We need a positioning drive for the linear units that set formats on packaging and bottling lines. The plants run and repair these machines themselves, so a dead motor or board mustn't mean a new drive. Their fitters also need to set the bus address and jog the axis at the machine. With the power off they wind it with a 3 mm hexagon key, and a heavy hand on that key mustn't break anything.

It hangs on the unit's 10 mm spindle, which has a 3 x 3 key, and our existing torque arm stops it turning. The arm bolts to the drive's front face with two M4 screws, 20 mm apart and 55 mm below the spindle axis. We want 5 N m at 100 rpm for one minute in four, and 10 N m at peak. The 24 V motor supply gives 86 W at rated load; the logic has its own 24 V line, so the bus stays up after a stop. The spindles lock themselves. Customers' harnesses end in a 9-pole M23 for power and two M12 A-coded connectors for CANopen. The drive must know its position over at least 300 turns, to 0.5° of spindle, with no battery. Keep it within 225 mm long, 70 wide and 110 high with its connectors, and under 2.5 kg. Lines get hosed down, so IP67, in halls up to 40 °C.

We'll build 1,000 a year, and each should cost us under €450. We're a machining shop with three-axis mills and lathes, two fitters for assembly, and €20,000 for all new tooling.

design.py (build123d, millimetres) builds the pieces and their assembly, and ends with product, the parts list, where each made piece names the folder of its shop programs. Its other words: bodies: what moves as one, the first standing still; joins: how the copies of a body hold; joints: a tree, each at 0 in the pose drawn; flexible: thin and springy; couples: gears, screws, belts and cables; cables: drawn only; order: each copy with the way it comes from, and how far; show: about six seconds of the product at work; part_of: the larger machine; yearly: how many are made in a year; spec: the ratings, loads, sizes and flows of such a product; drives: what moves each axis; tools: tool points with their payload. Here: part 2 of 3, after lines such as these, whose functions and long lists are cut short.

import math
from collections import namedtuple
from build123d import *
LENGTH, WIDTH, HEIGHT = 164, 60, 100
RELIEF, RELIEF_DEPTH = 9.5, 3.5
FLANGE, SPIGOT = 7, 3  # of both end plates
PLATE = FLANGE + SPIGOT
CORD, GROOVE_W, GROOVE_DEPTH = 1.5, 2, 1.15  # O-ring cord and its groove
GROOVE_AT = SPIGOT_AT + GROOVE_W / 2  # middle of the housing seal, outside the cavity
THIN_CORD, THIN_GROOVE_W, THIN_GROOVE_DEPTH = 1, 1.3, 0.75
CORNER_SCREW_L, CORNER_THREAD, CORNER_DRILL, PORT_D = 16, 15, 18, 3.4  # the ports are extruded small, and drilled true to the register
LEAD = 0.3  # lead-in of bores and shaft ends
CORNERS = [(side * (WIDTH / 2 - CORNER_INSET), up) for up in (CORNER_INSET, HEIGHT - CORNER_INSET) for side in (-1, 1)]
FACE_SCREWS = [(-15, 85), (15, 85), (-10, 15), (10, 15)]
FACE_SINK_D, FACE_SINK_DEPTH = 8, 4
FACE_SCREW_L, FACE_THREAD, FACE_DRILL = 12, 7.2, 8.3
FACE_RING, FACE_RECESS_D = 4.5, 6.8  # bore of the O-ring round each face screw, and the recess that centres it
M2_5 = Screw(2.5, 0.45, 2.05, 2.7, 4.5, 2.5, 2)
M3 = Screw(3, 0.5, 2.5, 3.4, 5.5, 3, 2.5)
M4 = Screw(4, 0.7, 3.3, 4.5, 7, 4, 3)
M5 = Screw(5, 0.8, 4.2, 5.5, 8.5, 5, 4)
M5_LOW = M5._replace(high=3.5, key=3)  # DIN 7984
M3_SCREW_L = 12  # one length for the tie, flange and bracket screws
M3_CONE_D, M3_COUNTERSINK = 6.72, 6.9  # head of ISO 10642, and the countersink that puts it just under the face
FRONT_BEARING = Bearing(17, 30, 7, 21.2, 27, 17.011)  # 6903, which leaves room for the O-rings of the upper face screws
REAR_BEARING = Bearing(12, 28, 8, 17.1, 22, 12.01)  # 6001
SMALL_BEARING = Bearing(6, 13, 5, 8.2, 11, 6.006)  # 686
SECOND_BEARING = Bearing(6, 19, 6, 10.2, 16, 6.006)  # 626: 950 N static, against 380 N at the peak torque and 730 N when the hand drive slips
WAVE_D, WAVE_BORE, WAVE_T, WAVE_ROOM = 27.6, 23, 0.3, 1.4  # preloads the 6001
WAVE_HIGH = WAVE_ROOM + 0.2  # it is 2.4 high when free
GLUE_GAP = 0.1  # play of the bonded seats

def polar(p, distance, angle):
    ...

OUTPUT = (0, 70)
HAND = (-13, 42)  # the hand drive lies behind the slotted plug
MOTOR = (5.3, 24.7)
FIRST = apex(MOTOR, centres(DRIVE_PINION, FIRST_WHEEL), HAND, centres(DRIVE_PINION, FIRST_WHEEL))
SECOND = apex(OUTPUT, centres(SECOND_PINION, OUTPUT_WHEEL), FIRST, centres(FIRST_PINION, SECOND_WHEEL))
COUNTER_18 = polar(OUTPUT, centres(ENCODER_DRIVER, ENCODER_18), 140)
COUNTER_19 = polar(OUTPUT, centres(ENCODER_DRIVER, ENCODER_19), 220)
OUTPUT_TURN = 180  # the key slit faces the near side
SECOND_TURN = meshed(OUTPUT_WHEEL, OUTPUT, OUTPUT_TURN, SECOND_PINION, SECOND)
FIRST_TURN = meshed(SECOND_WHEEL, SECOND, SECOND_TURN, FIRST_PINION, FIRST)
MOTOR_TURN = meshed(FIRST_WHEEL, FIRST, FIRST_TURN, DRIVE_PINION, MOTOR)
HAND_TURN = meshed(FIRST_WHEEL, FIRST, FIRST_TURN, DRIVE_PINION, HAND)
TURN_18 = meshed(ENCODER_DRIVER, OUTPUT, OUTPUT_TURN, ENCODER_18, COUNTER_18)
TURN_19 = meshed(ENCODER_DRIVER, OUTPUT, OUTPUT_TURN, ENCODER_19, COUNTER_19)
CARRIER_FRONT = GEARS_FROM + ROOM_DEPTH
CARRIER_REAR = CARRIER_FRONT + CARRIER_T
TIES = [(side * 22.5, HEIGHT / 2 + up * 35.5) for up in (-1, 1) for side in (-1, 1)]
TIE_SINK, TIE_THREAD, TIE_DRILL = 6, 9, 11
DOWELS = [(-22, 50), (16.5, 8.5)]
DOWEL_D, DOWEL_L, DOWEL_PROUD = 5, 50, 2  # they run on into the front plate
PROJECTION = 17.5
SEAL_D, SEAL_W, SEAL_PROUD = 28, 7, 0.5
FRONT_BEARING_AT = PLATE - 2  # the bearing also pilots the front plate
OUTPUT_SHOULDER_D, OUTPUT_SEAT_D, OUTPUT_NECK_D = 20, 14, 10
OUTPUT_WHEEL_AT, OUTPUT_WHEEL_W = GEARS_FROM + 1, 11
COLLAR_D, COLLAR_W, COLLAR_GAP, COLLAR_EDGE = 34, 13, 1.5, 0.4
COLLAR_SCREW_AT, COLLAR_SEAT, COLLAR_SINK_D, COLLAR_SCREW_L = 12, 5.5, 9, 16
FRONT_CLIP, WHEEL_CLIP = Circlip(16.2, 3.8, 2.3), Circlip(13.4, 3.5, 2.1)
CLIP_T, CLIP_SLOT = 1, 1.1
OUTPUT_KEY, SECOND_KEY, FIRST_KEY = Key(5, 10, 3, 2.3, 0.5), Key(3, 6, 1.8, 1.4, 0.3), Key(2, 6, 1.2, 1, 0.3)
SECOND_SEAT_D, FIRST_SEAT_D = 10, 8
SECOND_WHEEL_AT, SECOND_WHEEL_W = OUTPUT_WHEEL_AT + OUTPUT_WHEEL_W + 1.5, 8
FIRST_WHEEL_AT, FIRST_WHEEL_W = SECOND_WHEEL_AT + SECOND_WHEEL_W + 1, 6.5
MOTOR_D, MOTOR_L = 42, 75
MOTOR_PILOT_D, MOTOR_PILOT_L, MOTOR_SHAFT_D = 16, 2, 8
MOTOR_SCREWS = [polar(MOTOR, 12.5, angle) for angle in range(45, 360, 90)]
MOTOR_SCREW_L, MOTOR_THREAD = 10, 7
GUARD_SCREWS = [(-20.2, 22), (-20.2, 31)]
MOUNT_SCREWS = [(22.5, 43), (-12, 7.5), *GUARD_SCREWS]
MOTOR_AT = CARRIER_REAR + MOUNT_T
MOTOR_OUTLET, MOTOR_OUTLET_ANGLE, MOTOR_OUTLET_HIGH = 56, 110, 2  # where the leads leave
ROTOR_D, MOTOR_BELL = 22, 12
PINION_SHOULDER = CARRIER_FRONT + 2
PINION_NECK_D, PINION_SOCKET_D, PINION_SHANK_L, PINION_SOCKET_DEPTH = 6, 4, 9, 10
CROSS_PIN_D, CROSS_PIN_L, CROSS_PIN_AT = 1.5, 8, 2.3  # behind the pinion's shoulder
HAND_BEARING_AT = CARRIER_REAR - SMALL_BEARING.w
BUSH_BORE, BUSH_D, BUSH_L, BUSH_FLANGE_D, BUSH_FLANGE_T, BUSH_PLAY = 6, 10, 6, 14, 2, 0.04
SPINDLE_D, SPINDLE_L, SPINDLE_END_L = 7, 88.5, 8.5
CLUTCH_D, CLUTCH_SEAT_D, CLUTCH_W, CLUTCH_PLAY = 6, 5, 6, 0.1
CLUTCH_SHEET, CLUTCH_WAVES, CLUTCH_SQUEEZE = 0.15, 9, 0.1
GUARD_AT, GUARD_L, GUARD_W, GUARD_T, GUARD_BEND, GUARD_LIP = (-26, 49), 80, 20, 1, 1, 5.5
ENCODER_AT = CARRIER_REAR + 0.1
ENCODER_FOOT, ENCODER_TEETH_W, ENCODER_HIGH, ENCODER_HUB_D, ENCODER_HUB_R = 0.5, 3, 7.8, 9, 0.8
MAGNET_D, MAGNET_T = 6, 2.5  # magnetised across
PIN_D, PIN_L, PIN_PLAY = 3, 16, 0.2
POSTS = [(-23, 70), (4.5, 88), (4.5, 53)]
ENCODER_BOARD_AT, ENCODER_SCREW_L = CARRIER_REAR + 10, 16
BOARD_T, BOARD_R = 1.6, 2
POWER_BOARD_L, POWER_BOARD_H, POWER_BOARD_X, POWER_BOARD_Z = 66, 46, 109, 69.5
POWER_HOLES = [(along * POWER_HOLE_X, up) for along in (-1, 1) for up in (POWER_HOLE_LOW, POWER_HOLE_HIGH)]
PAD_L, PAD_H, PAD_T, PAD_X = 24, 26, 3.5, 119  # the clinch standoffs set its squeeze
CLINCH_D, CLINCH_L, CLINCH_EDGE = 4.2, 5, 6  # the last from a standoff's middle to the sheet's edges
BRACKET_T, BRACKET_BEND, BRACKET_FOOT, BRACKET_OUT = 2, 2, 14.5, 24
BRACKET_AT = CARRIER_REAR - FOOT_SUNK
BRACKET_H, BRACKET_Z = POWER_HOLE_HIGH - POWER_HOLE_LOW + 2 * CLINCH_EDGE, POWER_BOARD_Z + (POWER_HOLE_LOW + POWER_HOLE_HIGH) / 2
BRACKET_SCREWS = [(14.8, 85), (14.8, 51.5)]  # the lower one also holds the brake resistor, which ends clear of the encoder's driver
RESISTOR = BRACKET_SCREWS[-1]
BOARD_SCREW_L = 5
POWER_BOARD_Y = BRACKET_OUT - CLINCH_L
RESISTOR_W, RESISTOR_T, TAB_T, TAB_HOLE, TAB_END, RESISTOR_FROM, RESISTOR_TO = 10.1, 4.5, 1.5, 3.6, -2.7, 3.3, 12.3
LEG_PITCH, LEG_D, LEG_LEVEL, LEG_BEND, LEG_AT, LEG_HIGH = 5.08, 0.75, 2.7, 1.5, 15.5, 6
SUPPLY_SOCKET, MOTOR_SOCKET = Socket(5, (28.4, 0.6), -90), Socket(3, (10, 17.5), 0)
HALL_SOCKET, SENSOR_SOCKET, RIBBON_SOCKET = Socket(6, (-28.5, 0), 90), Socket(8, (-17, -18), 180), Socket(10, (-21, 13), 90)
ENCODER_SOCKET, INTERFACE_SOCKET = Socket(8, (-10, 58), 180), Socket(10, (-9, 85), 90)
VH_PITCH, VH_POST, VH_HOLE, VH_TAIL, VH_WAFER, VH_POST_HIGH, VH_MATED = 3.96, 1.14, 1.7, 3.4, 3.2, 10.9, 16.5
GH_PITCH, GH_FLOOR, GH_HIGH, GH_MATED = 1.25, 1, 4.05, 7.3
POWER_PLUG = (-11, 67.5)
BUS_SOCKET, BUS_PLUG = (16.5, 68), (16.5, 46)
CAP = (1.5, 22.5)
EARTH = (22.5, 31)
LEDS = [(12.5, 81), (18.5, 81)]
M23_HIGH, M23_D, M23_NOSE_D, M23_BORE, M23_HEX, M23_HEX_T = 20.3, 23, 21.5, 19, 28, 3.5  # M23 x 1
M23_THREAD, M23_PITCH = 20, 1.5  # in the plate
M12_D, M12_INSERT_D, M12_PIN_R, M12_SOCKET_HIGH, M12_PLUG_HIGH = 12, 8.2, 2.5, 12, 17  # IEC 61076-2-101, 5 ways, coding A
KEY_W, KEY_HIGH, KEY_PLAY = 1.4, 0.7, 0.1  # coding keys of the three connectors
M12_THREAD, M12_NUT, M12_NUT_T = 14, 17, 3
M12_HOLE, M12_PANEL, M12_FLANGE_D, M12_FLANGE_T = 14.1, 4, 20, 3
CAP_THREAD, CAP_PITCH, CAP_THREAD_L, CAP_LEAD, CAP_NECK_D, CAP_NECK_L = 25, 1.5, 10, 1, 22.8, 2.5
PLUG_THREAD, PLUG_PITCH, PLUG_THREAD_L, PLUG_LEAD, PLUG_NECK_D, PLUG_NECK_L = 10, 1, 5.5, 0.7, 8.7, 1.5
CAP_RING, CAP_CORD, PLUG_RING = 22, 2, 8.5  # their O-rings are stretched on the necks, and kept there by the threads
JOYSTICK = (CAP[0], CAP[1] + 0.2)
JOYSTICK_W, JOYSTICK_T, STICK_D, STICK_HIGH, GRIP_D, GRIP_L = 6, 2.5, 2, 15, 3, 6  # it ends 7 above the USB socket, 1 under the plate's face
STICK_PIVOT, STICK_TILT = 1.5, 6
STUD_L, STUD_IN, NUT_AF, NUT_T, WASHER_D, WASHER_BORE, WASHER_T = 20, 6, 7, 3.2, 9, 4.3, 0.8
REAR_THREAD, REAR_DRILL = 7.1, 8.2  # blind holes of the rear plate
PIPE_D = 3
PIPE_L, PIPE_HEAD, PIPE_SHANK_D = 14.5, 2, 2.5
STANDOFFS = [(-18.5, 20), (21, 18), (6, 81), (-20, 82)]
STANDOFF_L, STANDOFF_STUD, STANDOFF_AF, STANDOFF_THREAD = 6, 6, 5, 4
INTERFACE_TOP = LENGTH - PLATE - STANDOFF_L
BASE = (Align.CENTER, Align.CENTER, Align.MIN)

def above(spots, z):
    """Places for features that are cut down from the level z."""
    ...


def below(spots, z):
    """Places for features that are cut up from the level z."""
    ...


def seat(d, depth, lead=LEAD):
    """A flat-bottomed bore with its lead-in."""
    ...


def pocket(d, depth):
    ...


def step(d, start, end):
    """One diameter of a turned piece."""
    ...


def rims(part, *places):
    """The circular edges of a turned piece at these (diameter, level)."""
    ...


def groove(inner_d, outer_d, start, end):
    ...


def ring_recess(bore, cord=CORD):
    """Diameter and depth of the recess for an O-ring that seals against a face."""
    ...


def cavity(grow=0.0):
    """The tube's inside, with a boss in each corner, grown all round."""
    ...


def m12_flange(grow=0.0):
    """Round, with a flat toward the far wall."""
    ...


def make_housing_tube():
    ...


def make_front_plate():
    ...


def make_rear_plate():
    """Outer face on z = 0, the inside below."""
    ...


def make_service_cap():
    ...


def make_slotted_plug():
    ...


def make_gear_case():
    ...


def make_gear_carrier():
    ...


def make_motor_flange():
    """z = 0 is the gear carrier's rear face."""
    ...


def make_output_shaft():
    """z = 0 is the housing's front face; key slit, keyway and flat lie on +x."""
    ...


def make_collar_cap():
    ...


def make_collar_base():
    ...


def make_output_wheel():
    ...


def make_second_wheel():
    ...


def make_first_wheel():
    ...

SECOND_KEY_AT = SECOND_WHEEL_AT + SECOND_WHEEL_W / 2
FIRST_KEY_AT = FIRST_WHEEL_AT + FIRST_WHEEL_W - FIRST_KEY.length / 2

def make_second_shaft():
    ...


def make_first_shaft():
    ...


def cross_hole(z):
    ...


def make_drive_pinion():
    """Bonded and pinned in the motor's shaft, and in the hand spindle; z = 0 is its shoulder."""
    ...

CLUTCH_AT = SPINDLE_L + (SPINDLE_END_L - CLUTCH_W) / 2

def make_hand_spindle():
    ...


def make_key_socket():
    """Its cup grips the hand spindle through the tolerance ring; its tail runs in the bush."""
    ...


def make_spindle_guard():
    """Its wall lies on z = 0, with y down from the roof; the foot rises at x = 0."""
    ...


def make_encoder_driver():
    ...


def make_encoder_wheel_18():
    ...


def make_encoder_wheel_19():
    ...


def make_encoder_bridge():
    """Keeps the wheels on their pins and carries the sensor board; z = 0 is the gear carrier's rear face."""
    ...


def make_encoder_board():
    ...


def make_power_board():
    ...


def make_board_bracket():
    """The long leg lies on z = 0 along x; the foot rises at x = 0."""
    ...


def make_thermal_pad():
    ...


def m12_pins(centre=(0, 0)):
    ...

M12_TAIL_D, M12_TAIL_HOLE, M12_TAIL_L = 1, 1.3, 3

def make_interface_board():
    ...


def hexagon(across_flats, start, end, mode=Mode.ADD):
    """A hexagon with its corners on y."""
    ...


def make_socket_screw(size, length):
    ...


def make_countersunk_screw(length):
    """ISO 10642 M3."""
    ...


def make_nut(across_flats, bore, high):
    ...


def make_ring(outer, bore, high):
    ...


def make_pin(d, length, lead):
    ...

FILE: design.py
def make_cross_pin():
    with BuildPart() as pin:
        step(CROSS_PIN_D, -CROSS_PIN_L, 0)
        chamfer(pin.edges().filter_by(GeomType.CIRCLE), 0.35, 0.15)
        Hole(CROSS_PIN_D / 2 - 0.3)
        Box(0.18, CROSS_PIN_D, CROSS_PIN_L, align=(Align.CENTER, Align.MAX, Align.MAX), mode=Mode.SUBTRACT)
    return pin.part


def make_light_pipe():
    with BuildPart() as pipe:
        step(PIPE_D - GLUE_GAP, -PIPE_HEAD, 0)
        step(PIPE_SHANK_D - GLUE_GAP, -PIPE_L, -PIPE_HEAD)
        chamfer(rims(pipe, (PIPE_SHANK_D - GLUE_GAP, -PIPE_L)), LEAD)
    return pipe.part


def make_earth_stud():
    with BuildPart() as stud:
        step(M4.d, -STUD_L, 0)
        chamfer(rims(stud, (M4.d, -STUD_L)), 0.12 * M4.d)
        hexagon(2, -2.5, 0, Mode.SUBTRACT)
    return stud.part


def ball_row(size, play=0.0, mode=Mode.ADD):
    """The room that the balls run through."""
    with Locations((0, 0, size.w / 2)):
        Torus((size.d + size.outer) / 4, 0.15 * (size.outer - size.d) + play, mode=mode)


def make_outer_ring(size):
    """With the balls, cage and shields."""
    with BuildPart() as ring:
        step(size.outer, 0, size.w)
        chamfer(ring.edges().filter_by(GeomType.CIRCLE), 0.15)
        Hole(size.ring / 2 + 0.15)
        ball_row(size)
    return ring.part


def make_inner_ring(size):
    with BuildPart() as ring:
        step(size.ring, 0, size.w)
        Hole(size.d / 2)
        chamfer(rims(ring, (size.d, 0), (size.d, size.w)), 0.15)
        ball_row(size, 0.02, Mode.SUBTRACT)
    return ring.part


def make_wave_washer():
    def crest(d):
        wave = (WAVE_HIGH - WAVE_T) / 2
        return Edge.make_spline([(*polar((0, 0), d / 2, a), wave + wave * math.cos(math.radians(3 * a))) for a in range(0, 360, 10)], periodic=True)

    with BuildPart() as washer:
        extrude(Face.make_surface_from_curves(crest(WAVE_BORE), crest(WAVE_D)), amount=WAVE_T, dir=(0, 0, 1))
    return washer.part


def make_tolerance_ring():
    """An open band of spring steel with a row of waves, which the bore squeezes."""
    foot, crest = CLUTCH_SEAT_D / 2, CLUTCH_D / 2 + CLUTCH_SQUEEZE - CLUTCH_SHEET
    pitch = 360 / (CLUTCH_WAVES + 1)
    angles = [pitch * (0.5 + k / 4) for k in range(4 * CLUTCH_WAVES + 1)]
    radii = [foot + (crest - foot) * (0, 0.5, 1, 0.5)[k % 4] for k in range(len(angles))]
    inner, outer = ([polar((0, 0), r + more, a) for r, a in zip(radii, angles)] for more in (0, CLUTCH_SHEET))
    with BuildPart() as ring:
        with BuildSketch():
            with BuildLine():
                Spline(*inner)
                Spline(*outer)
                Line(inner[0], outer[0])
                Line(inner[-1], outer[-1])
            make_face()
        extrude(amount=CLUTCH_W)
    return ring.part


def make_circlip(size):
    gap, lug_w, hole = 3.3, 3.4, 1.7
    inner, across = size.groove / 2, (gap + lug_w) / 2
    with BuildPart() as clip:
        with BuildSketch() as flat:
            with Locations((0, 0.2 * size.back)):
                Circle(inner + 0.8 * size.back)
            with Locations((-across, -0.6 * inner), (across, -0.6 * inner)):
                Rectangle(lug_w, inner + size.lug, align=(Align.CENTER, Align.MAX))
            Circle(inner + size.lug, mode=Mode.INTERSECT)
            Circle(inner, mode=Mode.SUBTRACT)
            Rectangle(gap, inner + 2 * size.lug, align=(Align.CENTER, Align.MAX), mode=Mode.SUBTRACT)
            fillet(flat.vertices(), 0.15 * size.back)
            down = math.sqrt((inner + size.lug - hole) ** 2 - across**2)
            with Locations((-across, -down), (across, -down)):
                Circle(hole / 2, mode=Mode.SUBTRACT)
        extrude(amount=CLIP_T)
    return clip.part


def make_key(size):
    with BuildPart() as key:
        with BuildSketch():
            SlotOverall(size.length, size.w)
        extrude(amount=size.w)
        chamfer(key.faces().sort_by(Axis.Z)[0].edges() + key.faces().sort_by(Axis.Z)[-1].edges(), 0.2)
    return key.part


def make_o_ring(bore, cord):
    with BuildPart() as ring:
        Torus((bore + cord) / 2, cord / 2)
    return ring.part


def make_housing_seal():
    """An O-ring as it lies in the groove of an end plate."""
    path = cavity(GROOVE_AT).wire()
    with BuildPart() as seal:
        with BuildSketch(Plane(path @ 0, z_dir=path % 0)):
            Circle(CORD / 2)
        sweep(path=path)
    return seal.part


SEAL_SHEET, SEAL_CASE_BORE, SEAL_CASE_D = 0.6, 25.5, SEAL_D + 0.08


def make_seal_case():
    with BuildPart() as case:
        step(SEAL_CASE_D, 0, SEAL_W)
        fillet(rims(case, (SEAL_CASE_D, 0)), 0.4)
        chamfer(rims(case, (SEAL_CASE_D, SEAL_W)), 0.2)
        with above([(0, 0)], SEAL_W):
            CounterBoreHole(SEAL_CASE_BORE / 2, SEAL_D / 2 - SEAL_SHEET, SEAL_W - SEAL_SHEET)
    return case.part


def make_seal_lip():
    """The sprung lip faces the weather, which presses it on; the room between it and the second lip is packed with grease."""
    r, w, rim, face = FRONT_BEARING.d / 2, SEAL_W, SEAL_D / 2 - SEAL_SHEET, SEAL_CASE_BORE / 2
    lip = [(0.3, 0.28), (0.25, 0.42), (0.3, 0.56), (0.3, 0.76), (0.36, 0.8), (0.36, 0.88), (0.3, 0.92), (0.23, 0.92), (0, 0.72), (0.16, 0.3), (0.14, 0.22), (0, 0.1), (0, 0.06), (0.16, 0.1)]
    with BuildPart() as seal:
        with BuildSketch(Plane.XZ):
            Polygon((r + 0.16 * w, 0), (face, 0), (face, SEAL_SHEET), (rim, SEAL_SHEET), (rim, 0.28 * w), *[(r + a * w, b * w) for a, b in lip], align=None)
            with Locations((r + 0.34 * w, 0.66 * w)):
                Circle(0.07 * w)  # garter spring
        revolve(axis=Axis.Z)
    return seal.part


def make_flanged_bush():
    with BuildPart() as bush:
        step(BUSH_D, BUSH_FLANGE_T - BUSH_L, 0)
        step(BUSH_FLANGE_D, 0, BUSH_FLANGE_T)
        Hole(BUSH_BORE / 2)
        ends = bush.edges().filter_by(GeomType.CIRCLE).group_by(Axis.Z)
        chamfer(ends[0] + ends[-1], LEAD)
    return bush.part


def make_standoff():
    with BuildPart() as standoff:
        hexagon(STANDOFF_AF, 0, STANDOFF_L)
        step(M2_5.d, -STANDOFF_STUD, 0)
        chamfer(rims(standoff, (M2_5.d, -STANDOFF_STUD)), 0.6 * M2_5.pitch)
        with above([(0, 0)], STANDOFF_L):
            pocket(M2_5.d, STANDOFF_THREAD)
    return standoff.part


def make_motor_stator():
    """Mounting face on z = 0."""
    with BuildPart() as motor:
        step(MOTOR_D, 0, MOTOR_L)
        chamfer(rims(motor, (MOTOR_D, 0), (MOTOR_D, MOTOR_L)), 0.5)
        step(MOTOR_PILOT_D, -MOTOR_PILOT_L, 0)
        chamfer(rims(motor, (MOTOR_PILOT_D, -MOTOR_PILOT_L)), LEAD)
        for joint in (MOTOR_BELL, MOTOR_L - 2 * MOTOR_BELL):
            groove(MOTOR_D - 0.6, MOTOR_D + 1, joint - 0.25, joint + 0.25)
        with Locations(Location((0, 0, MOTOR_OUTLET), (0, 0, MOTOR_OUTLET_ANGLE))):
            Box(MOTOR_D / 2 + MOTOR_OUTLET_HIGH, 6, 20, align=(Align.MIN, Align.CENTER, Align.CENTER))
        with below([(0, 0)], -MOTOR_PILOT_L):
            pocket(MOTOR_SHAFT_D + 0.1, MOTOR_L - MOTOR_BELL)
        with below([(0, 0)], MOTOR_BELL):
            pocket(ROTOR_D + 0.8, MOTOR_L - 3 * MOTOR_BELL)
        with below([(x - MOTOR[0], y - MOTOR[1]) for x, y in MOTOR_SCREWS], 0):
            pocket(M3.d, MOTOR_THREAD)
    return motor.part


def make_motor_rotor():
    nose = PINION_SHOULDER - MOTOR_AT
    with BuildPart() as rotor:
        step(MOTOR_SHAFT_D, nose, MOTOR_L - MOTOR_BELL - MOTOR_PILOT_L - 1)
        step(ROTOR_D, MOTOR_BELL + 0.2, MOTOR_L - 2 * MOTOR_BELL - 0.2)
        with below([(0, 0)], nose):
            seat(PINION_SOCKET_D, PINION_SOCKET_DEPTH)
        cross_hole(nose + CROSS_PIN_AT)
    return rotor.part


def make_brake_resistor():
    """Its tab lies on z = 0; the legs are bent up."""
    with BuildPart() as resistor:
        prism([(TAB_END, 0), (RESISTOR_TO, 0), (RESISTOR_TO, RESISTOR_T), (RESISTOR_FROM, RESISTOR_T), (RESISTOR_FROM, TAB_T), (TAB_END, TAB_T)], RESISTOR_W)
        Hole(TAB_HOLE / 2)
        for side in (-1, 1):
            with BuildLine(Plane.YZ.offset(side * LEG_PITCH / 2)) as leg:
                FilletPolyline((RESISTOR_TO, LEG_LEVEL), (LEG_AT, LEG_LEVEL), (LEG_AT, LEG_HIGH), radius=LEG_BEND)
            with BuildSketch(Plane(leg.line @ 0, z_dir=leg.line % 0)):
                Circle(LEG_D / 2)
            sweep(path=leg.line)
    return resistor.part


def make_joystick_base():
    with BuildPart() as base:
        Box(JOYSTICK_W, JOYSTICK_W, JOYSTICK_T, align=BASE)
        chamfer(base.edges().filter_by(Axis.Z), 0.5)
        with above([(0, 0)], STICK_PIVOT):
            Sphere(STICK_D / 2, mode=Mode.SUBTRACT)
            Cone(STICK_D / 2, STICK_D / 2 + JOYSTICK_T * math.tan(math.radians(2 * STICK_TILT)), JOYSTICK_T, align=BASE, mode=Mode.SUBTRACT)
    return base.part


def make_joystick_stick():
    with BuildPart() as stick:
        with above([(0, 0)], STICK_PIVOT):
            Sphere(STICK_D / 2)
        step(STICK_D, STICK_PIVOT, STICK_HIGH - GRIP_L)
        step(GRIP_D, STICK_HIGH - GRIP_L, STICK_HIGH)
        fillet(rims(stick, (GRIP_D, STICK_HIGH)), GRIP_D / 4)
    return stick.part


def coding_key(d, start, end, mode=Mode.ADD):
    """A rib at the top of a bore, or the groove that takes it."""
    play = KEY_PLAY * (mode == Mode.SUBTRACT)
    with Locations((0, d / 2, start)):
        Box(KEY_W + play, 2 * KEY_HIGH + play, end - start, align=BASE, mode=mode)


M23_INSERT_D, M23_FLOOR = 16, 7
# Pins 1 to 8 lie on the circle and 9 in the middle; 6, 8 and 9 are the thick ones
M23_PINS = [(polar((0, 0), 5.5, angle), 2 if angle in (225, 315) else 1) for angle in range(0, 360, 45)] + [((0, 0), 2)]


def make_m23_shell():
    """The hexagon seats on z = 0."""
    with BuildPart() as shell:
        step(1.13 * M23_HEX, 0, M23_HEX_T)
        chamfer(rims(shell, (1.13 * M23_HEX, M23_HEX_T)), 0.8)
        hexagon(M23_HEX, 0, M23_HEX_T, Mode.INTERSECT)
        step(M23_THREAD, -PLATE, M23_HIGH)
        step(M23_D, M23_HEX_T + CORD, M23_HEX_T + CORD + 1.5)
        step(M23_NOSE_D, M23_HEX_T, 9)
        step(M23_D, 8, 15.5)
        step(M23_NOSE_D, 16.5, M23_HIGH)
        chamfer(rims(shell, (M23_D, 8), (M23_D, 15.5), (M23_NOSE_D, 16.5), (M23_THREAD, -PLATE)), 0.6)
        with above([(0, 0)], M23_HIGH):
            seat(M23_BORE, M23_HIGH - M23_FLOOR)
            Hole(M23_INSERT_D / 2)
        coding_key(M23_INSERT_D, 0, M23_FLOOR)
        coding_key(M23_BORE, M23_FLOOR, M23_HIGH - 2)
    return shell.part


def make_m23_insert():
    with BuildPart() as insert:
        step(M23_INSERT_D, -PLATE, M23_FLOOR)
        coding_key(M23_INSERT_D, 0, M23_FLOOR, Mode.SUBTRACT)
        for spot, d in M23_PINS:
            with above([spot], 0):
                Hole(d / 2)
    return insert.part


def make_m23_pins():
    with BuildPart() as pins:
        for spot, d in M23_PINS:
            with above([spot], -PLATE):
                Cylinder(d / 2, PLATE + M23_HIGH - 4, align=BASE)
    return pins.part


M12_FOOT = INTERFACE_TOP - LENGTH
M12_MATING = 8.5


def m12_body(high):
    """Fitted from behind; z = 0 is the panel's outer face."""
    step(M12_THREAD, M12_FOOT, high)
    extrude(Plane.XY.offset(-M12_PANEL) * m12_flange(), amount=-M12_FLANGE_T)
    recess_d, recess_depth = ring_recess(M12_THREAD, THIN_CORD)
    groove(M12_THREAD, recess_d, -M12_PANEL - recess_depth, -M12_PANEL)
    Hole(M12_INSERT_D / 2)


def make_m12_socket_shell():
    with BuildPart() as shell:
        m12_body(M12_SOCKET_HIGH)
        chamfer(rims(shell, (M12_THREAD, M12_SOCKET_HIGH)), LEAD)
        with above([(0, 0)], M12_SOCKET_HIGH):
            pocket(M12_D, M12_MATING)
    return shell.part


def make_m12_plug_shell():
    with BuildPart() as shell:
        m12_body(M12_NUT_T + 3)
        step(M12_D, M12_NUT_T + 3, M12_PLUG_HIGH - 2.5)
        step(M12_D - 1.5, M12_PLUG_HIGH - 2.5, M12_PLUG_HIGH)
        chamfer(rims(shell, (M12_THREAD, M12_NUT_T + 3), (M12_D, M12_PLUG_HIGH - 2.5)), 0.6)
        Hole(M12_INSERT_D / 2)
        coding_key(M12_INSERT_D, M12_PLUG_HIGH - M12_MATING, M12_PLUG_HIGH - 1)
    return shell.part


def make_m12_insert(top, female=False):
    with BuildPart() as insert:
        step(M12_INSERT_D, M12_FOOT, top)
        if female:
            coding_key(M12_INSERT_D, M12_SOCKET_HIGH - M12_MATING, top, Mode.SUBTRACT)
        with above(m12_pins(), 0):
            Hole(M12_TAIL_D / 2)
    return insert.part


def make_m12_pins(top):
    with BuildPart() as pins:
        with above(m12_pins(), M12_FOOT - M12_TAIL_L):
            Cylinder(M12_TAIL_D / 2, top - M12_FOOT + M12_TAIL_L, align=BASE)
    return pins.part


def prism(outline, width):
    """A profile in the y-z plane, drawn out to both sides."""
    with BuildSketch(Plane.YZ, mode=Mode.PRIVATE) as profile:
        Polygon(*outline, align=None)
    extrude(profile.sketch, amount=width / 2, both=True)


def make_vh_header(ways):
    with BuildPart() as header:
        prism([(-4.8, 0), (2, 0), (2, VH_WAFER), (-4.8, VH_WAFER)], ways * VH_PITCH)
        prism([(2, 0), (3.2, 0), (3.2, 7.4), (3.7, 7.4), (3.2, 9.4), (2, 9.4)], (ways - 1) * VH_PITCH)  # lock ramp
        with Locations((0, 0, -VH_TAIL)), GridLocations(VH_PITCH, 0, ways, 1):
            Box(VH_POST, VH_POST, VH_TAIL + VH_POST_HIGH, align=BASE)
    return header.part


def make_vh_plug(ways):
    with BuildPart() as plug:
        prism([(-4.4, VH_WAFER), (1.9, VH_WAFER), (1.9, VH_MATED), (-4.4, VH_MATED)], ways * VH_PITCH)
        prism([(1.9, 13), (3.8, 13), (3.8, 7.35), (3.25, 7.35), (3.8, 6), (4.6, 6), (4.6, VH_MATED), (3.8, VH_MATED), (3.8, 14), (1.9, 14)], VH_PITCH)  # latch
        with Locations((0, 0, VH_WAFER)), GridLocations(VH_PITCH, 0, ways, 1):
            Box(VH_POST, VH_POST, VH_POST_HIGH, align=BASE, mode=Mode.SUBTRACT)
    return plug.part


def make_gh_header(ways):
    with BuildPart() as header:
        prism([(-1.75, 0), (2.5, 0), (2.5, 1.6), (1.6, 1.6), (1.6, GH_HIGH), (-1.75, GH_HIGH)], (ways - 1) * GH_PITCH + 4.5)
        prism([(1.6, 2.9), (1.95, 2.9), (1.6, GH_HIGH)], 2 * GH_PITCH)  # lock ramp
        with Locations((0, 0, GH_FLOOR)):
            Box((ways + 1) * GH_PITCH, 2.2, GH_HIGH, align=BASE, mode=Mode.SUBTRACT)
    return header.part


def make_gh_plug(ways):
    with BuildPart() as plug:
        prism([(-1.1, GH_FLOOR), (1.1, GH_FLOOR), (1.1, GH_MATED), (-1.1, GH_MATED)], (ways + 1) * GH_PITCH)
        prism([(1.1, 6.8), (2, 6.8), (2, 2.87), (1.63, 2.87), (2, 2.1), (2.4, 2.1), (2.4, GH_MATED), (1.1, GH_MATED)], 2 * GH_PITCH)  # latch
    return plug.part


# ---- Assembly

def at(spot, x, turn=0):
    """On the axis through spot, at station x, with the piece's z toward the rear."""
    return Location(Plane.YZ) * Location((*spot, x), (0, 0, turn))


def facing(spot, x):
    """The same, with the piece's z toward the front."""
    return at(spot, x) * Location((0, 0, 0), (0, 180, 0))


def keyed(spot, x, turn, shaft_d, key):
    return at(spot, x, turn) * Location((shaft_d / 2 - key.shaft, 0, 0), (0, 90, 0))


def on_wall(x, y, z):
    """Parallel to the far wall, with the piece's z toward the inside."""
    return Location((x, y, z), (90, 0, 0))


def on_board(face, socket):
    return face * Location(socket.at, socket.turn)


FRAME = (0, 0)
POWER_FACE = on_wall(POWER_BOARD_X, POWER_BOARD_Y - BOARD_T, POWER_BOARD_Z)
SUPPLY_PLACE, MOTOR_PLACE, HALL_PLACE = (on_board(POWER_FACE, socket) for socket in (SUPPLY_SOCKET, MOTOR_SOCKET, HALL_SOCKET))
SENSOR_PLACES = [on_board(at(FRAME, ENCODER_BOARD_AT + BOARD_T), ENCODER_SOCKET), on_board(POWER_FACE, SENSOR_SOCKET)]
RIBBON_PLACES = [on_board(POWER_FACE, RIBBON_SOCKET), on_board(at(FRAME, INTERFACE_TOP - BOARD_T), INTERFACE_SOCKET) * Rot(0, 180, 0)]
RESISTOR_PLACE = at(RESISTOR, BRACKET_AT + BRACKET_T)
EARTH_WASHERS = [LENGTH, LENGTH + WASHER_T + NUT_T, LENGTH + 2 * WASHER_T + NUT_T]
EARTH_NUTS = [EARTH_WASHERS[0] + WASHER_T, EARTH_WASHERS[2] + WASHER_T]
MAGNET_AT = ENCODER_AT + ENCODER_HIGH - MAGNET_T

if __name__ == "__main__":
    corner_screw, face_screw = make_socket_screw(M5_LOW, CORNER_SCREW_L), make_socket_screw(M4, FACE_SCREW_L)
    collar_screw, m3_screw, motor_screw = make_socket_screw(M5, COLLAR_SCREW_L), make_socket_screw(M3, M3_SCREW_L), make_countersunk_screw(MOTOR_SCREW_L)
    encoder_screw, board_screw = make_socket_screw(M2_5, ENCODER_SCREW_L), make_socket_screw(M2_5, BOARD_SCREW_L)
    housing_seal, face_ring, bus_ring = make_housing_seal(), make_o_ring(FACE_RING, THIN_CORD), make_o_ring(M12_THREAD, THIN_CORD)
    drive_pinion, second_outer, second_inner = make_drive_pinion(), make_outer_ring(SECOND_BEARING), make_inner_ring(SECOND_BEARING)
    dowel, encoder_pin, magnet = make_pin(DOWEL_D, DOWEL_L, 0.5), make_pin(PIN_D, PIN_L, 0.3), make_pin(MAGNET_D, MAGNET_T, 0.15)
    small_outer, small_inner = make_outer_ring(SMALL_BEARING), make_inner_ring(SMALL_BEARING)
    clinch, standoff, light_pipe = make_ring(CLINCH_D, M2_5.d, CLINCH_L), make_standoff(), make_light_pipe()
    bus_nut, earth_nut, earth_washer = make_nut(M12_NUT, M12_THREAD, M12_NUT_T), make_nut(NUT_AF, M4.d, NUT_T), make_ring(WASHER_D, WASHER_BORE, WASHER_T)
    small_seats, second_seats = [at(FIRST, PLATE), at(FIRST, CARRIER_FRONT), at(HAND, HAND_BEARING_AT)], [at(SECOND, PLATE), at(SECOND, CARRIER_FRONT)]
    pin_seats = [at(spot, PINION_SHOULDER + CROSS_PIN_AT, turn) * Location((CROSS_PIN_L / 2, 0, 0), (0, 90, 0)) for spot, turn in ((MOTOR, MOTOR_TURN), (HAND, HAND_TURN))]
    assembly = Compound(children=[
        at(FRAME, FLANGE) * make_housing_tube(),  # Housing tube-1
        at(FRAME, 0) * make_front_plate(),  # Front plate-1
        at(FRAME, LENGTH) * make_rear_plate(),  # Rear plate-1
        *[at(FRAME, x) * housing_seal for x in (FLANGE - GROOVE_DEPTH / 2, LENGTH - FLANGE + GROOVE_DEPTH / 2)],  # Housing seal
        *[facing(spot, RELIEF_DEPTH) * corner_screw for spot in CORNERS],  # Corner screw
        *[at(spot, LENGTH - RELIEF_DEPTH) * corner_screw for spot in CORNERS],  # Corner screw
        *[facing(spot, FACE_SINK_DEPTH) * face_screw for spot in FACE_SCREWS],  # Face screw
        *[at(spot, PLATE - THIN_GROOVE_DEPTH / 2) * face_ring for spot in FACE_SCREWS],  # Face screw O-ring
        facing(OUTPUT, SEAL_W - SEAL_PROUD) * make_seal_case(),  # Shaft seal case-1
        facing(OUTPUT, SEAL_W - SEAL_PROUD) * make_seal_lip(),  # Shaft seal lip-1
        at(FRAME, PLATE) * make_gear_case(),  # Gear case-1
        at(FRAME, CARRIER_FRONT) * make_gear_carrier(),  # Gear carrier-1
        *[at(spot, CARRIER_REAR - TIE_SINK) * m3_screw for spot in TIES],  # Tie screw
        *[at(spot, PLATE - DOWEL_PROUD) * dowel for spot in DOWELS],  # Dowel
        at(OUTPUT, 0, OUTPUT_TURN) * make_output_shaft(),  # Output shaft-1
        at(OUTPUT, -PROJECTION) * make_collar_cap(),  # Collar cap-1
        at(OUTPUT, -PROJECTION, 180) * make_collar_base(),  # Collar base-1
        *[Location((COLLAR_W / 2 - PROJECTION, side * COLLAR_SCREW_AT, OUTPUT[1] + COLLAR_SEAT), (0, 0, 30)) * collar_screw for side in (-1, 1)],  # Collar screw

        at(OUTPUT, OUTPUT_WHEEL_AT, OUTPUT_TURN) * make_output_wheel(),  # Output wheel-1
        keyed(OUTPUT, OUTPUT_WHEEL_AT + OUTPUT_WHEEL_W / 2, OUTPUT_TURN, OUTPUT_SEAT_D, OUTPUT_KEY) * make_key(OUTPUT_KEY),  # Output key-1
        at(OUTPUT, OUTPUT_WHEEL_AT + OUTPUT_WHEEL_W) * make_circlip(WHEEL_CLIP),  # Wheel circlip-1
        at(OUTPUT, FRONT_BEARING_AT - CLIP_T) * make_circlip(FRONT_CLIP),  # Bearing circlip-1
        at(OUTPUT, FRONT_BEARING_AT) * make_outer_ring(FRONT_BEARING),  # Front bearing outer-1
        at(OUTPUT, FRONT_BEARING_AT) * make_inner_ring(FRONT_BEARING),  # Front bearing inner-1
        at(OUTPUT, CARRIER_FRONT) * make_outer_ring(REAR_BEARING),  # Rear bearing outer-1
        at(OUTPUT, CARRIER_FRONT) * make_inner_ring(REAR_BEARING),  # Rear bearing inner-1
        at(OUTPUT, CARRIER_FRONT + REAR_BEARING.w) * make_wave_washer(),  # Wave washer-1
        at(SECOND, 0, SECOND_TURN) * make_second_shaft(),  # Second shaft-1
        at(SECOND, SECOND_WHEEL_AT, SECOND_TURN) * make_second_wheel(),  # Second wheel-1
        keyed(SECOND, SECOND_KEY_AT, SECOND_TURN, SECOND_SEAT_D, SECOND_KEY) * make_key(SECOND_KEY),  # Second key-1
        at(FIRST, 0, FIRST_TURN) * make_first_shaft(),  # First shaft-1
        at(FIRST, FIRST_WHEEL_AT, FIRST_TURN) * make_first_wheel(),  # First wheel-1
        keyed(FIRST, FIRST_KEY_AT, FIRST_TURN, FIRST_SEAT_D, FIRST_KEY) * make_key(FIRST_KEY),  # First key-1
        *[place * small_outer for place in small_seats],  # Small bearing outer
        *[place * small_inner for place in small_seats],  # Small bearing inner
        *[place * second_outer for place in second_seats],  # Second bearing outer
        *[place * second_inner for place in second_seats],  # Second bearing inner
        at(FRAME, CARRIER_REAR) * make_motor_flange(),  # Motor flange-1
        at(MOTOR, MOTOR_AT) * make_motor_stator(),  # Motor stator-1
        at(MOTOR, MOTOR_AT, MOTOR_TURN) * make_motor_rotor(),  # Motor rotor-1
        *[facing(spot, CARRIER_REAR + (M3_COUNTERSINK - M3_CONE_D) / 2) * motor_screw for spot in MOTOR_SCREWS],  # Motor screw
        *[at(spot, MOTOR_AT + GUARD_T * (spot in GUARD_SCREWS)) * m3_screw for spot in MOUNT_SCREWS],  # Flange screw
        Location((MOTOR_AT, *GUARD_AT), (-90, 0, 0)) * make_spindle_guard(),  # Spindle guard-1
        at(MOTOR, PINION_SHOULDER, MOTOR_TURN) * drive_pinion,  # Drive pinion-1
        at(HAND, PINION_SHOULDER, HAND_TURN) * drive_pinion,  # Drive pinion-2
        *[place * make_cross_pin() for place in pin_seats],  # Cross pin
        at(HAND, PINION_SHOULDER, HAND_TURN) * make_hand_spindle(),  # Hand spindle-1
        at(HAND, PINION_SHOULDER + CLUTCH_AT) * make_tolerance_ring(),  # Tolerance ring-1
        at(HAND, PINION_SHOULDER + SPINDLE_L) * make_key_socket(),  # Key socket-1
        facing(HAND, LENGTH - PLATE) * make_flanged_bush(),  # Hand bush-1
        at(OUTPUT, ENCODER_AT, OUTPUT_TURN) * make_encoder_driver(),  # Encoder driver-1
        at(COUNTER_18, ENCODER_AT, TURN_18) * make_encoder_wheel_18(),  # Encoder wheel 18-1
        at(COUNTER_19, ENCODER_AT, TURN_19) * make_encoder_wheel_19(),  # Encoder wheel 19-1
        *[at(spot, MAGNET_AT) * magnet for spot in (OUTPUT, COUNTER_18, COUNTER_19)],  # Magnet
        *[at(spot, CARRIER_FRONT) * encoder_pin for spot in (COUNTER_18, COUNTER_19)],  # Encoder pin
        at(FRAME, CARRIER_REAR) * make_encoder_bridge(),  # Encoder bridge-1
        at(FRAME, ENCODER_BOARD_AT) * make_encoder_board(),  # Encoder board-1
        *[at(spot, ENCODER_BOARD_AT + BOARD_T) * encoder_screw for spot in POSTS],  # Encoder screw
        on_wall(BRACKET_AT, BRACKET_OUT, BRACKET_Z) * make_board_bracket(),  # Board bracket-1
        RESISTOR_PLACE * make_brake_resistor(),  # Brake resistor-1
        *[at(spot, BRACKET_AT + BRACKET_T + TAB_T * (spot == RESISTOR)) * m3_screw for spot in BRACKET_SCREWS],  # Bracket screw
        *[on_wall(POWER_BOARD_X + x, BRACKET_OUT, POWER_BOARD_Z + z) * clinch for x, z in POWER_HOLES],  # Clinch standoff
        on_wall(PAD_X, BRACKET_OUT - BRACKET_T, POWER_BOARD_Z) * make_thermal_pad(),  # Thermal pad-1
        on_wall(POWER_BOARD_X, POWER_BOARD_Y, POWER_BOARD_Z) * make_power_board(),  # Power board-1
        *[on_wall(POWER_BOARD_X + x, POWER_BOARD_Y - BOARD_T, POWER_BOARD_Z + z) * board_screw for x, z in POWER_HOLES],  # Board screw
        SUPPLY_PLACE * make_vh_header(SUPPLY_SOCKET.ways),  # Supply socket-1
        SUPPLY_PLACE * make_vh_plug(SUPPLY_SOCKET.ways),  # Supply plug-1
        MOTOR_PLACE * make_vh_header(MOTOR_SOCKET.ways),  # Motor socket-1
        MOTOR_PLACE * make_vh_plug(MOTOR_SOCKET.ways),  # Motor plug-1
        HALL_PLACE * make_gh_header(HALL_SOCKET.ways),  # Hall socket-1
        HALL_PLACE * make_gh_plug(HALL_SOCKET.ways),  # Hall plug-1
        *[place * make_gh_header(SENSOR_SOCKET.ways) for place in SENSOR_PLACES],  # Encoder socket
        *[place * make_gh_plug(SENSOR_SOCKET.ways) for place in SENSOR_PLACES],  # Encoder plug
        *[place * make_gh_header(RIBBON_SOCKET.ways) for place in RIBBON_PLACES],  # Ribbon socket
        *[place * make_gh_plug(RIBBON_SOCKET.ways) for place in RIBBON_PLACES],  # Ribbon plug
        at(FRAME, INTERFACE_TOP - BOARD_T) * make_interface_board(),  # Interface board-1
        at(JOYSTICK, INTERFACE_TOP) * make_joystick_base(),  # Joystick base-1
        at(JOYSTICK, INTERFACE_TOP) * make_joystick_stick(),  # Joystick stick-1
        *[facing(spot, LENGTH - PLATE) * standoff for spot in STANDOFFS],  # Standoff
        *[facing(spot, INTERFACE_TOP - BOARD_T) * board_screw for spot in STANDOFFS],  # Board screw
        *[at(spot, LENGTH) * light_pipe for spot in LEDS],  # Light pipe
        at(POWER_PLUG, LENGTH) * make_m23_shell(),  # Power connector shell-1
        at(POWER_PLUG, LENGTH) * make_m23_insert(),  # Power connector insert-1
        at(POWER_PLUG, LENGTH) * make_m23_pins(),  # Power connector pins-1
        at(POWER_PLUG, LENGTH - GROOVE_DEPTH / 2) * make_o_ring(M23_THREAD, CORD),  # Power connector O-ring-1
        at(POWER_PLUG, LENGTH + M23_HEX_T + CORD / 2) * make_o_ring(M23_NOSE_D, CORD),  # Power connector mating ring-1
        at(BUS_SOCKET, LENGTH) * make_m12_socket_shell(),  # Bus out shell-1
        at(BUS_SOCKET, LENGTH) * make_m12_insert(M12_SOCKET_HIGH - 0.5, female=True),  # Bus out insert-1
        at(BUS_SOCKET, LENGTH) * make_m12_pins(M12_SOCKET_HIGH - M12_MATING),  # Bus out contacts-1
        at(BUS_PLUG, LENGTH) * make_m12_plug_shell(),  # Bus in shell-1
        at(BUS_PLUG, LENGTH) * make_m12_insert(M12_PLUG_HIGH - M12_MATING),  # Bus in insert-1
        at(BUS_PLUG, LENGTH) * make_m12_pins(M12_PLUG_HIGH - 2),  # Bus in contacts-1
        *[at(spot, LENGTH) * bus_nut for spot in (BUS_SOCKET, BUS_PLUG)],  # Bus connector nut
        *[at(spot, LENGTH - M12_PANEL - THIN_GROOVE_DEPTH / 2) * bus_ring for spot in (BUS_SOCKET, BUS_PLUG)],  # Bus connector O-ring
        at(CAP, LENGTH) * make_service_cap(),  # Service cap-1
        at(CAP, LENGTH - CAP_NECK_L / 2) * make_o_ring(CAP_RING, CAP_CORD),  # Cap O-ring-1
        at(HAND, LENGTH) * make_slotted_plug(),  # Slotted plug-1
        at(HAND, LENGTH - PLUG_NECK_L / 2) * make_o_ring(PLUG_RING, THIN_CORD),  # Plug O-ring-1
        at(EARTH, LENGTH - STUD_IN + STUD_L) * make_earth_stud(),  # Earth stud-1
        *[at(EARTH, x) * earth_washer for x in EARTH_WASHERS],  # Earth washer
        *[at(EARTH, x) * earth_nut for x in EARTH_NUTS],  # Earth nut
    ])


def copies(name, first, last=None):
    """Copies 1 to first, or first to last."""
    return [f"{name}-{k}" for k in (range(first, last + 1) if last else range(1, first + 1))]


def thread(male, d, pitch, start, end, spot=(0, 0)):
    return {"male": male, "d": d, "pitch": pitch, "from": [*spot, start], "to": [*spot, end]}


def made(folder, material, finish, **more):
    return {"folder": folder, "material": material, "finish": finish, **more}


def hinge(name, spot, x, **more):
    return {"name": name, "type": "hinge", "on": "housing", "moves": name, "at": [x, *spot], "axis": [1, 0, 0], **more}


def unscrewed(name, spot, pitch, length):
    return hinge(name, spot, LENGTH, type="screw", pitch=pitch, range=[0, 360 * length / pitch], comes_out=True)


def geared(follows, follower, drive, driver, between):
    return {"follows": follows, "drive": drive, "ratio": -driver.teeth / follower.teeth, "between": between}


def put(names, way, travel):
    return {"put": [names] if isinstance(names, str) else names, "from": way, "travel": travel}


FRONT, REAR, NEAR, FAR, TOP, BOTTOM = [-1, 0, 0], [1, 0, 0], [0, -1, 0], [0, 1, 0], [0, 0, 1], [0, 0, -1]
ANODISED, STAINLESS, GEAR_STEEL = "#9b9d9e anodised aluminium", "stainless steel", "case-hardening steel 16MnCr5"
MOTOR_NAME = "brushless DC motor 42 x 75, 24 V 65 W, 0.18 N m at 3540 rpm, 3.6 A, Hall sensors, winding thermistor, sealed bearings, hollow cross-drilled shaft"
SEAL_NAME = "rotary shaft seal 17 x 28 x 7, type BS, two lips, stainless spring, stainless case with sealant coat, FKM"
JOYSTICK_NAME = "joystick switch 6 x 6, left, right and push, stick 15 high, 12 V 50 mA"
M23_NAME = "circular connector M23, 9 pins (6 + 3), panel plug, M20x1.5, crimp insert fitted from behind, 20 A, IP67"
BUS_OUT_NAME = "circular connector M12 A, 5 contacts, female, rear mount, flange with a flat, board pins, 60 V, 4 A, IP67"
BUS_IN_NAME = "circular connector M12 A, 5 pins, male, rear mount, flange with a flat, board pins, 60 V, 4 A, IP67"
SHELL = {"material": "brass, nickel plated", "finish": "nickel"}
INSERT = {"material": "pa66", "finish": "black plastic"}
CONTACTS = {"material": "brass, gold plated", "finish": "gold"}
A2 = {"material": "stainless steel A2", "finish": STAINLESS}
FKM = {"material": "rubber FKM", "finish": "black rubber"}
POWER_SOCKETS = ["Supply socket-1", "Motor socket-1", "Hall socket-1", "Encoder socket-2", "Ribbon socket-1"]
NYLON = {"material": "pa66 with tinned brass contacts", "finish": "#e8e2d0 plastic"}


def with_magnet(gear, magnet):
    """The magnet is bonded aside, so that no glue reaches the pins."""
    group = f"{gear[:-2].lower()} with magnet"
    return [{"group": group, "steps": [{"put": [gear]}, put(magnet, REAR, 6)]}, put(f"@{group}", REAR, 10)]


def with_ring(plug, ring):
    """The O-ring is stretched over the thread, and stays on the neck."""
    group = f"{plug[:-2].lower()} with O-ring"
    return [{"group": group, "steps": [{"put": [plug]}, {"put": [ring], "in_place": "opened"}]}, put(f"@{group}", REAR, 22)]


def rings(bearing, k=1):
    return [f"{bearing} bearing outer-{k}", f"{bearing} bearing inner-{k}"]


def radial(turn):
    return [0, *polar((0, 0), 1, turn)]


def mouth(place, high, along=0.0):
    """Where a wire leaves its plug."""
    return (place * Location((along, 0, high))).position


def laid(d, finish, *corners):
    """A lead along these corners, each bent to 3.2 diameters."""
    points = [Vector(corner) for corner in corners]
    ways = [(b - a).normalized() for a, b in zip(points, points[1:])]
    through = [(points[0], ways[0])]
    for corner, before, after in zip(points[1:], ways, ways[1:]):
        reach = 3.2 * d * math.tan(math.radians(before.get_angle(after)) / 2)
        through += [(corner - before * reach, before), (corner + after * reach, after)]
    through.append((points[-1], ways[-1]))
    return {"d": d, "finish": finish, "through": [["housing", list(point), list(way)] for point, way in through]}


def from_motor(x, distance=0.0):
    """On the way out of the motor's grommet."""
    return (x, *polar(MOTOR, MOTOR_D / 2 + MOTOR_OUTLET_HIGH + distance, MOTOR_OUTLET_ANGLE))


def phase_wire(way, finish):
    end = mouth(MOTOR_PLACE, VH_MATED, way * VH_PITCH)
    knee = from_motor(end.X, 6)
    return laid(1.7, finish, from_motor(end.X), knee, (end.X, knee[1], end.Z), end)


def hall_lead():
    x, end = MOTOR_AT + MOTOR_OUTLET - 9, mouth(HALL_PLACE, GH_MATED)
    knee = from_motor(x, 4)
    return laid(2.4, "grey rubber", from_motor(x), knee, (x, knee[1], end.Z), (end.X, knee[1], end.Z), end)


def encoder_lead():
    start, end = (mouth(place, GH_MATED) for place in SENSOR_PLACES)
    return laid(2.8, "black rubber", start, (end.X, start.Y, start.Z), (end.X, end.Y - 3, end.Z), end)


def ribbon():
    """Folded twice, so that the rear plate can be drawn 50 back."""
    start, end = (mouth(place, GH_MATED) for place in RIBBON_PLACES)
    fold, front, rear = 7, 102, 131
    return laid(1, "grey rubber", start, (start.X, end.Y - 2 * fold, start.Z), (rear, end.Y - 2 * fold, end.Z), (rear, end.Y - fold, end.Z),
                (front, end.Y - fold, end.Z), (front, end.Y, end.Z), end)


def supply_wire(way, pin, d, finish):
    """From its plug in a loop, for the same reason, to the M23 pin of this number."""
    start, (spot, _) = mouth(SUPPLY_PLACE, VH_MATED, way * VH_PITCH), M23_PINS[pin - 1]
    end = Vector(LENGTH - PLATE, POWER_PLUG[0] + spot[0], POWER_PLUG[1] + spot[1])
    out, back, front = -9.5, -24, 97
    return laid(d, finish, start, (start.X, out, start.Z), (front, out, start.Z), (front, back, start.Z),
                (start.X - 8, back, start.Z), (start.X + 6, end.Y, end.Z), end)


def brake_wire(way, side, turn_at):
    """Soldered to a leg of the resistor, and sleeved."""
    start, end = (RESISTOR_PLACE * Location((side * LEG_PITCH / 2, LEG_AT, LEG_HIGH))).position, mouth(SUPPLY_PLACE, VH_MATED, way * VH_PITCH)
    out = -7.5
    return laid(1.7, "brown rubber", start, (turn_at, start.Y, start.Z), (turn_at, out, end.Z), (end.X, out, end.Z), end)


product = {
    "name": "Positioning drive for linear units",
    "yearly": 1000,
    "part_of": "linear unit",  # its spindle carries the drive, and a torque arm that is sold apart keeps the housing from turning
    "pieces": {
        "Housing tube": made("housing_tube", "aluminium 6063-T6", ANODISED),
        "Front plate": made("front_plate", "aluminium 6061-T6", ANODISED),
        "Rear plate": made("rear_plate", "aluminium 6061-T6", ANODISED, threads=[
            thread(False, CAP_THREAD, CAP_PITCH, -CAP_NECK_L, -PLATE, CAP), thread(False, PLUG_THREAD, PLUG_PITCH, -PLUG_NECK_L, -6, HAND),
            thread(False, M4.d, M4.pitch, 0, -REAR_THREAD, EARTH)]),
        "Service cap": made("service_cap", "stainless steel 303", STAINLESS, threads=[thread(True, CAP_THREAD, CAP_PITCH, -CAP_NECK_L, -CAP_THREAD_L)]),
        "Slotted plug": made("slotted_plug", "stainless steel 303", STAINLESS, threads=[thread(True, PLUG_THREAD, PLUG_PITCH, -PLUG_NECK_L, -PLUG_THREAD_L)]),
        "Gear case": made("gear_case", "aluminium 6061-T6", "aluminium"),
        "Gear carrier": made("gear_carrier", "aluminium 6061-T6", "aluminium"),
        "Motor flange": made("motor_flange", "aluminium 6061-T6", "aluminium"),
        "Spindle guard": made("spindle_guard", "aluminium 5052-H32", "aluminium"),
        "Output shaft": made("output_shaft", "stainless steel 303", STAINLESS),
        "Collar cap": made("collar_cap", "stainless steel 303", STAINLESS),
        "Collar base": made("collar_base", "stainless steel 303", STAINLESS),
        "Output wheel": made("output_wheel", GEAR_STEEL, "steel"),
        "Second wheel": made("second_wheel", GEAR_STEEL, "steel"),
        "First wheel": made("first_wheel", GEAR_STEEL, "steel"),
        "Second shaft": made("second_shaft", GEAR_STEEL, "steel"),
        "First shaft": made("first_shaft", GEAR_STEEL, "steel"),
        "Drive pinion": made("drive_pinion", GEAR_STEEL, "steel"),
        "Hand spindle": made("hand_spindle", "stainless steel 303", STAINLESS),
        "Key socket": made("key_socket", "stainless steel 303", STAINLESS),
        "Encoder driver": made("encoder_driver", "PA6", "black plastic"),
        "Encoder wheel 18": made("encoder_wheel_18", "PBT-GF30", "white plastic"),
        "Encoder wheel 19": made("encoder_wheel_19", "PBT-GF30", "white plastic"),
        "Encoder bridge": made("encoder_bridge", "PBT-GF30", "black plastic"),
        "Encoder board": made("encoder_board", "FR4", "green"),
        "Power board": made("power_board", "FR4", "green"),
        "Interface board": made("interface_board", "FR4", "green"),
        "Board bracket": made("board_bracket", "aluminium 5052-H32", "aluminium"),
        "Thermal pad": made("thermal_pad", "silicone", "#7fa3c4 rubber"),  # a soft, ceramic-filled grade with one adhesive face
        "Motor stator": {"bought": MOTOR_NAME, "material": "steel", "finish": "black paint", "grams": 360,
                         "threads": [thread(False, M3.d, M3.pitch, 0, MOTOR_THREAD, (x - MOTOR[0], y - MOTOR[1])) for x, y in MOTOR_SCREWS]},
        "Motor rotor": {"bought": MOTOR_NAME, "material": "steel", "finish": "bright steel", "grams": 110},
        "Front bearing outer": {"bought": "BEARING 6903"},
        "Front bearing inner": {"bought": "BEARING 6903"},
        "Rear bearing outer": {"bought": "BEARING 6001"},
        "Rear bearing inner": {"bought": "BEARING 6001"},
        "Small bearing outer": {"bought": "BEARING 686"},
        "Small bearing inner": {"bought": "BEARING 686"},
        "Second bearing outer": {"bought": "BEARING 626"},
        "Second bearing inner": {"bought": "BEARING 626"},
        "Brake resistor": {"bought": "thick film power resistor TO-220, 12 ohm, 50 W, 2.3 K/W, insulated tab", "material": "epoxy on a copper tab", "finish": "black plastic", "grams": 2.1},
        "Joystick base": {"bought": JOYSTICK_NAME, "material": "pa66", "finish": "black plastic", "grams": 0.2},
        "Joystick stick": {"bought": JOYSTICK_NAME, "material": "pa66", "finish": "black plastic", "grams": 0.1},
        "Cross pin": {"bought": "slotted spring pin ISO 8752 1.5 x 8, heavy duty, 1.58 kN", "material": "spring steel", "finish": "oiled spring steel", "grams": 0.066, "flexible": True},
        "Tolerance ring": {"bought": "tolerance ring 6 x 6, for a groove of 5 on the shaft, slips at 0.55 N m", "material": "stainless spring steel 301", "finish": STAINLESS,
                           "grams": 0.11, "flexible": True},
        "Hand bush": {"bought": "flanged sintered bush 6 x 10 x 6, flange 14 x 2", "material": "sintered bronze", "finish": "bronze", "grams": 2.99},
        "Wave washer": {"bought": "wave spring washer for bearing 6001, 27.6 x 23 x 0.3, free height 2.4, 30 N at 1.4", "material": "spring steel", "finish": "bright steel", "grams": 0.43, "flexible": True},
        "Bearing circlip": {"bought": "shaft circlip DIN 471 17 x 1, groove 16.2 x 1.1", "material": "spring steel", "finish": "blackened spring steel", "grams": 0.8, "flexible": True},
        "Wheel circlip": {"bought": "shaft circlip DIN 471 14 x 1, groove 13.4 x 1.1", "material": "spring steel", "finish": "blackened spring steel", "grams": 0.65, "flexible": True},
        "Output key": {"bought": "parallel key DIN6885 A 5 x 5 x 10, steel C45", "material": "steel C45", "finish": "bright steel", "grams": 1.7},
        "Second key": {"bought": "parallel key DIN6885 A 3 x 3 x 6, steel C45", "material": "steel C45", "finish": "bright steel", "grams": 0.4},
        "First key": {"bought": "parallel key DIN6885 A 2 x 2 x 6, steel C45", "material": "steel C45", "finish": "bright steel", "grams": 0.2},
        "Dowel": {"bought": "ISO2338 5x50"},
        "Encoder pin": {"bought": "ISO2338 3x16", **A2},
        "Magnet": {"bought": "MAGNET 6x2.5"},
        "Shaft seal case": {"bought": SEAL_NAME, "material": "stainless steel", "finish": STAINLESS, "grams": 3.2},
        "Shaft seal lip": {"bought": SEAL_NAME, **FKM, "grams": 2.5},
        "Housing seal": {"bought": "O-ring 89 x 1.5, FKM", **FKM, "grams": 0.9},
        "Face screw O-ring": {"bought": f"ORING {FACE_RING}x{THIN_CORD}", **FKM},
        "Cap O-ring": {"bought": f"ORING {CAP_RING}x{CAP_CORD}", **FKM},
        "Plug O-ring": {"bought": f"ORING {PLUG_RING}x{THIN_CORD}", **FKM},
        "Power connector O-ring": {"bought": "ORING 20x1.5", **FKM},
        "Bus connector O-ring": {"bought": "ORING 14x1", **FKM},
        "Corner screw": {"bought": "low head socket cap screw DIN 7984 M5x16, A2", **A2, "grams": 3.7, "threads": [thread(True, M5.d, M5.pitch, 0, -CORNER_SCREW_L)]},
        "Face screw": {"bought": f"ISO4762 M4x{FACE_SCREW_L}", **A2},
        "Collar screw": {"bought": f"ISO4762 M5x{COLLAR_SCREW_L}", **A2},
        "Tie screw": {"bought": f"ISO4762 M3x{M3_SCREW_L}", **A2},
        "Motor screw": {"bought": f"ISO10642 M3x{MOTOR_SCREW_L}", **A2},
        "Flange screw": {"bought": f"ISO4762 M3x{M3_SCREW_L}", **A2},
        "Bracket screw": {"bought": f"ISO4762 M3x{M3_SCREW_L}", **A2},
        "Encoder screw": {"bought": f"ISO4762 M2.5x{ENCODER_SCREW_L}", **A2},
        "Board screw": {"bought": f"ISO4762 M2.5x{BOARD_SCREW_L}", **A2},
        "Clinch standoff": {"bought": "STANDOFF M2.5x5"},
        "Standoff": {"bought": "male-female hexagon standoff M2.5 x 6 + 6, 5 across flats, brass", "material": "brass", "finish": "brass", "grams": 1.1,
                     "threads": [thread(True, M2_5.d, M2_5.pitch, 0, -STANDOFF_STUD), thread(False, M2_5.d, M2_5.pitch, STANDOFF_L, STANDOFF_L - STANDOFF_THREAD)]},
        "Earth stud": {"bought": f"ISO4026 M4x{STUD_L}", **A2},
        "Earth washer": {"bought": "ISO7089 M4", **A2},
        "Earth nut": {"bought": "ISO4032 M4", **A2},
        "Light pipe": {"bought": "light pipe 2.4 x 14.5, head 2.9, green polycarbonate", "material": "PC", "finish": "#2f8f4a plastic", "grams": 0.12},
        "Power connector shell": {"bought": M23_NAME, **SHELL, "grams": 38, "threads": [thread(True, M23_THREAD, M23_PITCH, 0, -PLATE)]},
        "Power connector insert": {"bought": M23_NAME, **INSERT, "grams": 4},
        "Power connector pins": {"bought": M23_NAME, **CONTACTS, "grams": 3},
        "Power connector mating ring": {"bought": M23_NAME, **FKM, "grams": 0.2},
        "Bus out shell": {"bought": BUS_OUT_NAME, **SHELL, "grams": 16, "threads": [thread(True, M12_THREAD, 1, -M12_PANEL, 2 * M12_NUT_T)]},
        "Bus out insert": {"bought": BUS_OUT_NAME, **INSERT, "grams": 1.6},
        "Bus out contacts": {"bought": BUS_OUT_NAME, **CONTACTS, "grams": 0.8},
        "Bus in shell": {"bought": BUS_IN_NAME, **SHELL, "grams": 17, "threads": [thread(True, M12_THREAD, 1, -M12_PANEL, 2 * M12_NUT_T)]},
        "Bus in insert": {"bought": BUS_IN_NAME, **INSERT, "grams": 1.4},
        "Bus in contacts": {"bought": BUS_IN_NAME, **CONTACTS, "grams": 1},
        "Supply socket": {"bought": "pin header JST B5P-VH, 5 ways, 10 A", **NYLON, "grams": 1.6},
        "Supply plug": {"bought": "latching plug JST VHR-5N with crimp contacts, 5 ways, 10 A", **NYLON, "grams": 2.1},
        "Motor socket": {"bought": "pin header JST B3P-VH, 3 ways, 10 A", **NYLON, "grams": 1},
        "Motor plug": {"bought": "latching plug JST VHR-3N with crimp contacts, 3 ways, 10 A", **NYLON, "grams": 1.4},
        "Hall socket": {"bought": "board socket JST BM06B-GHS, 6 ways, 1 A", **NYLON, "grams": 0.19},
        "Hall plug": {"bought": "latching plug JST GHR-06V with crimp contacts, 6 ways, 1 A", **NYLON, "grams": 0.17},
        "Encoder socket": {"bought": "board socket JST BM08B-GHS, 8 ways, 1 A", **NYLON, "grams": 0.24},
        "Encoder plug": {"bought": "latching plug JST GHR-08V with crimp contacts, 8 ways, 1 A", **NYLON, "grams": 0.22},
        "Ribbon socket": {"bought": "board socket JST BM10B-GHS, 10 ways, 1 A", **NYLON, "grams": 0.29},
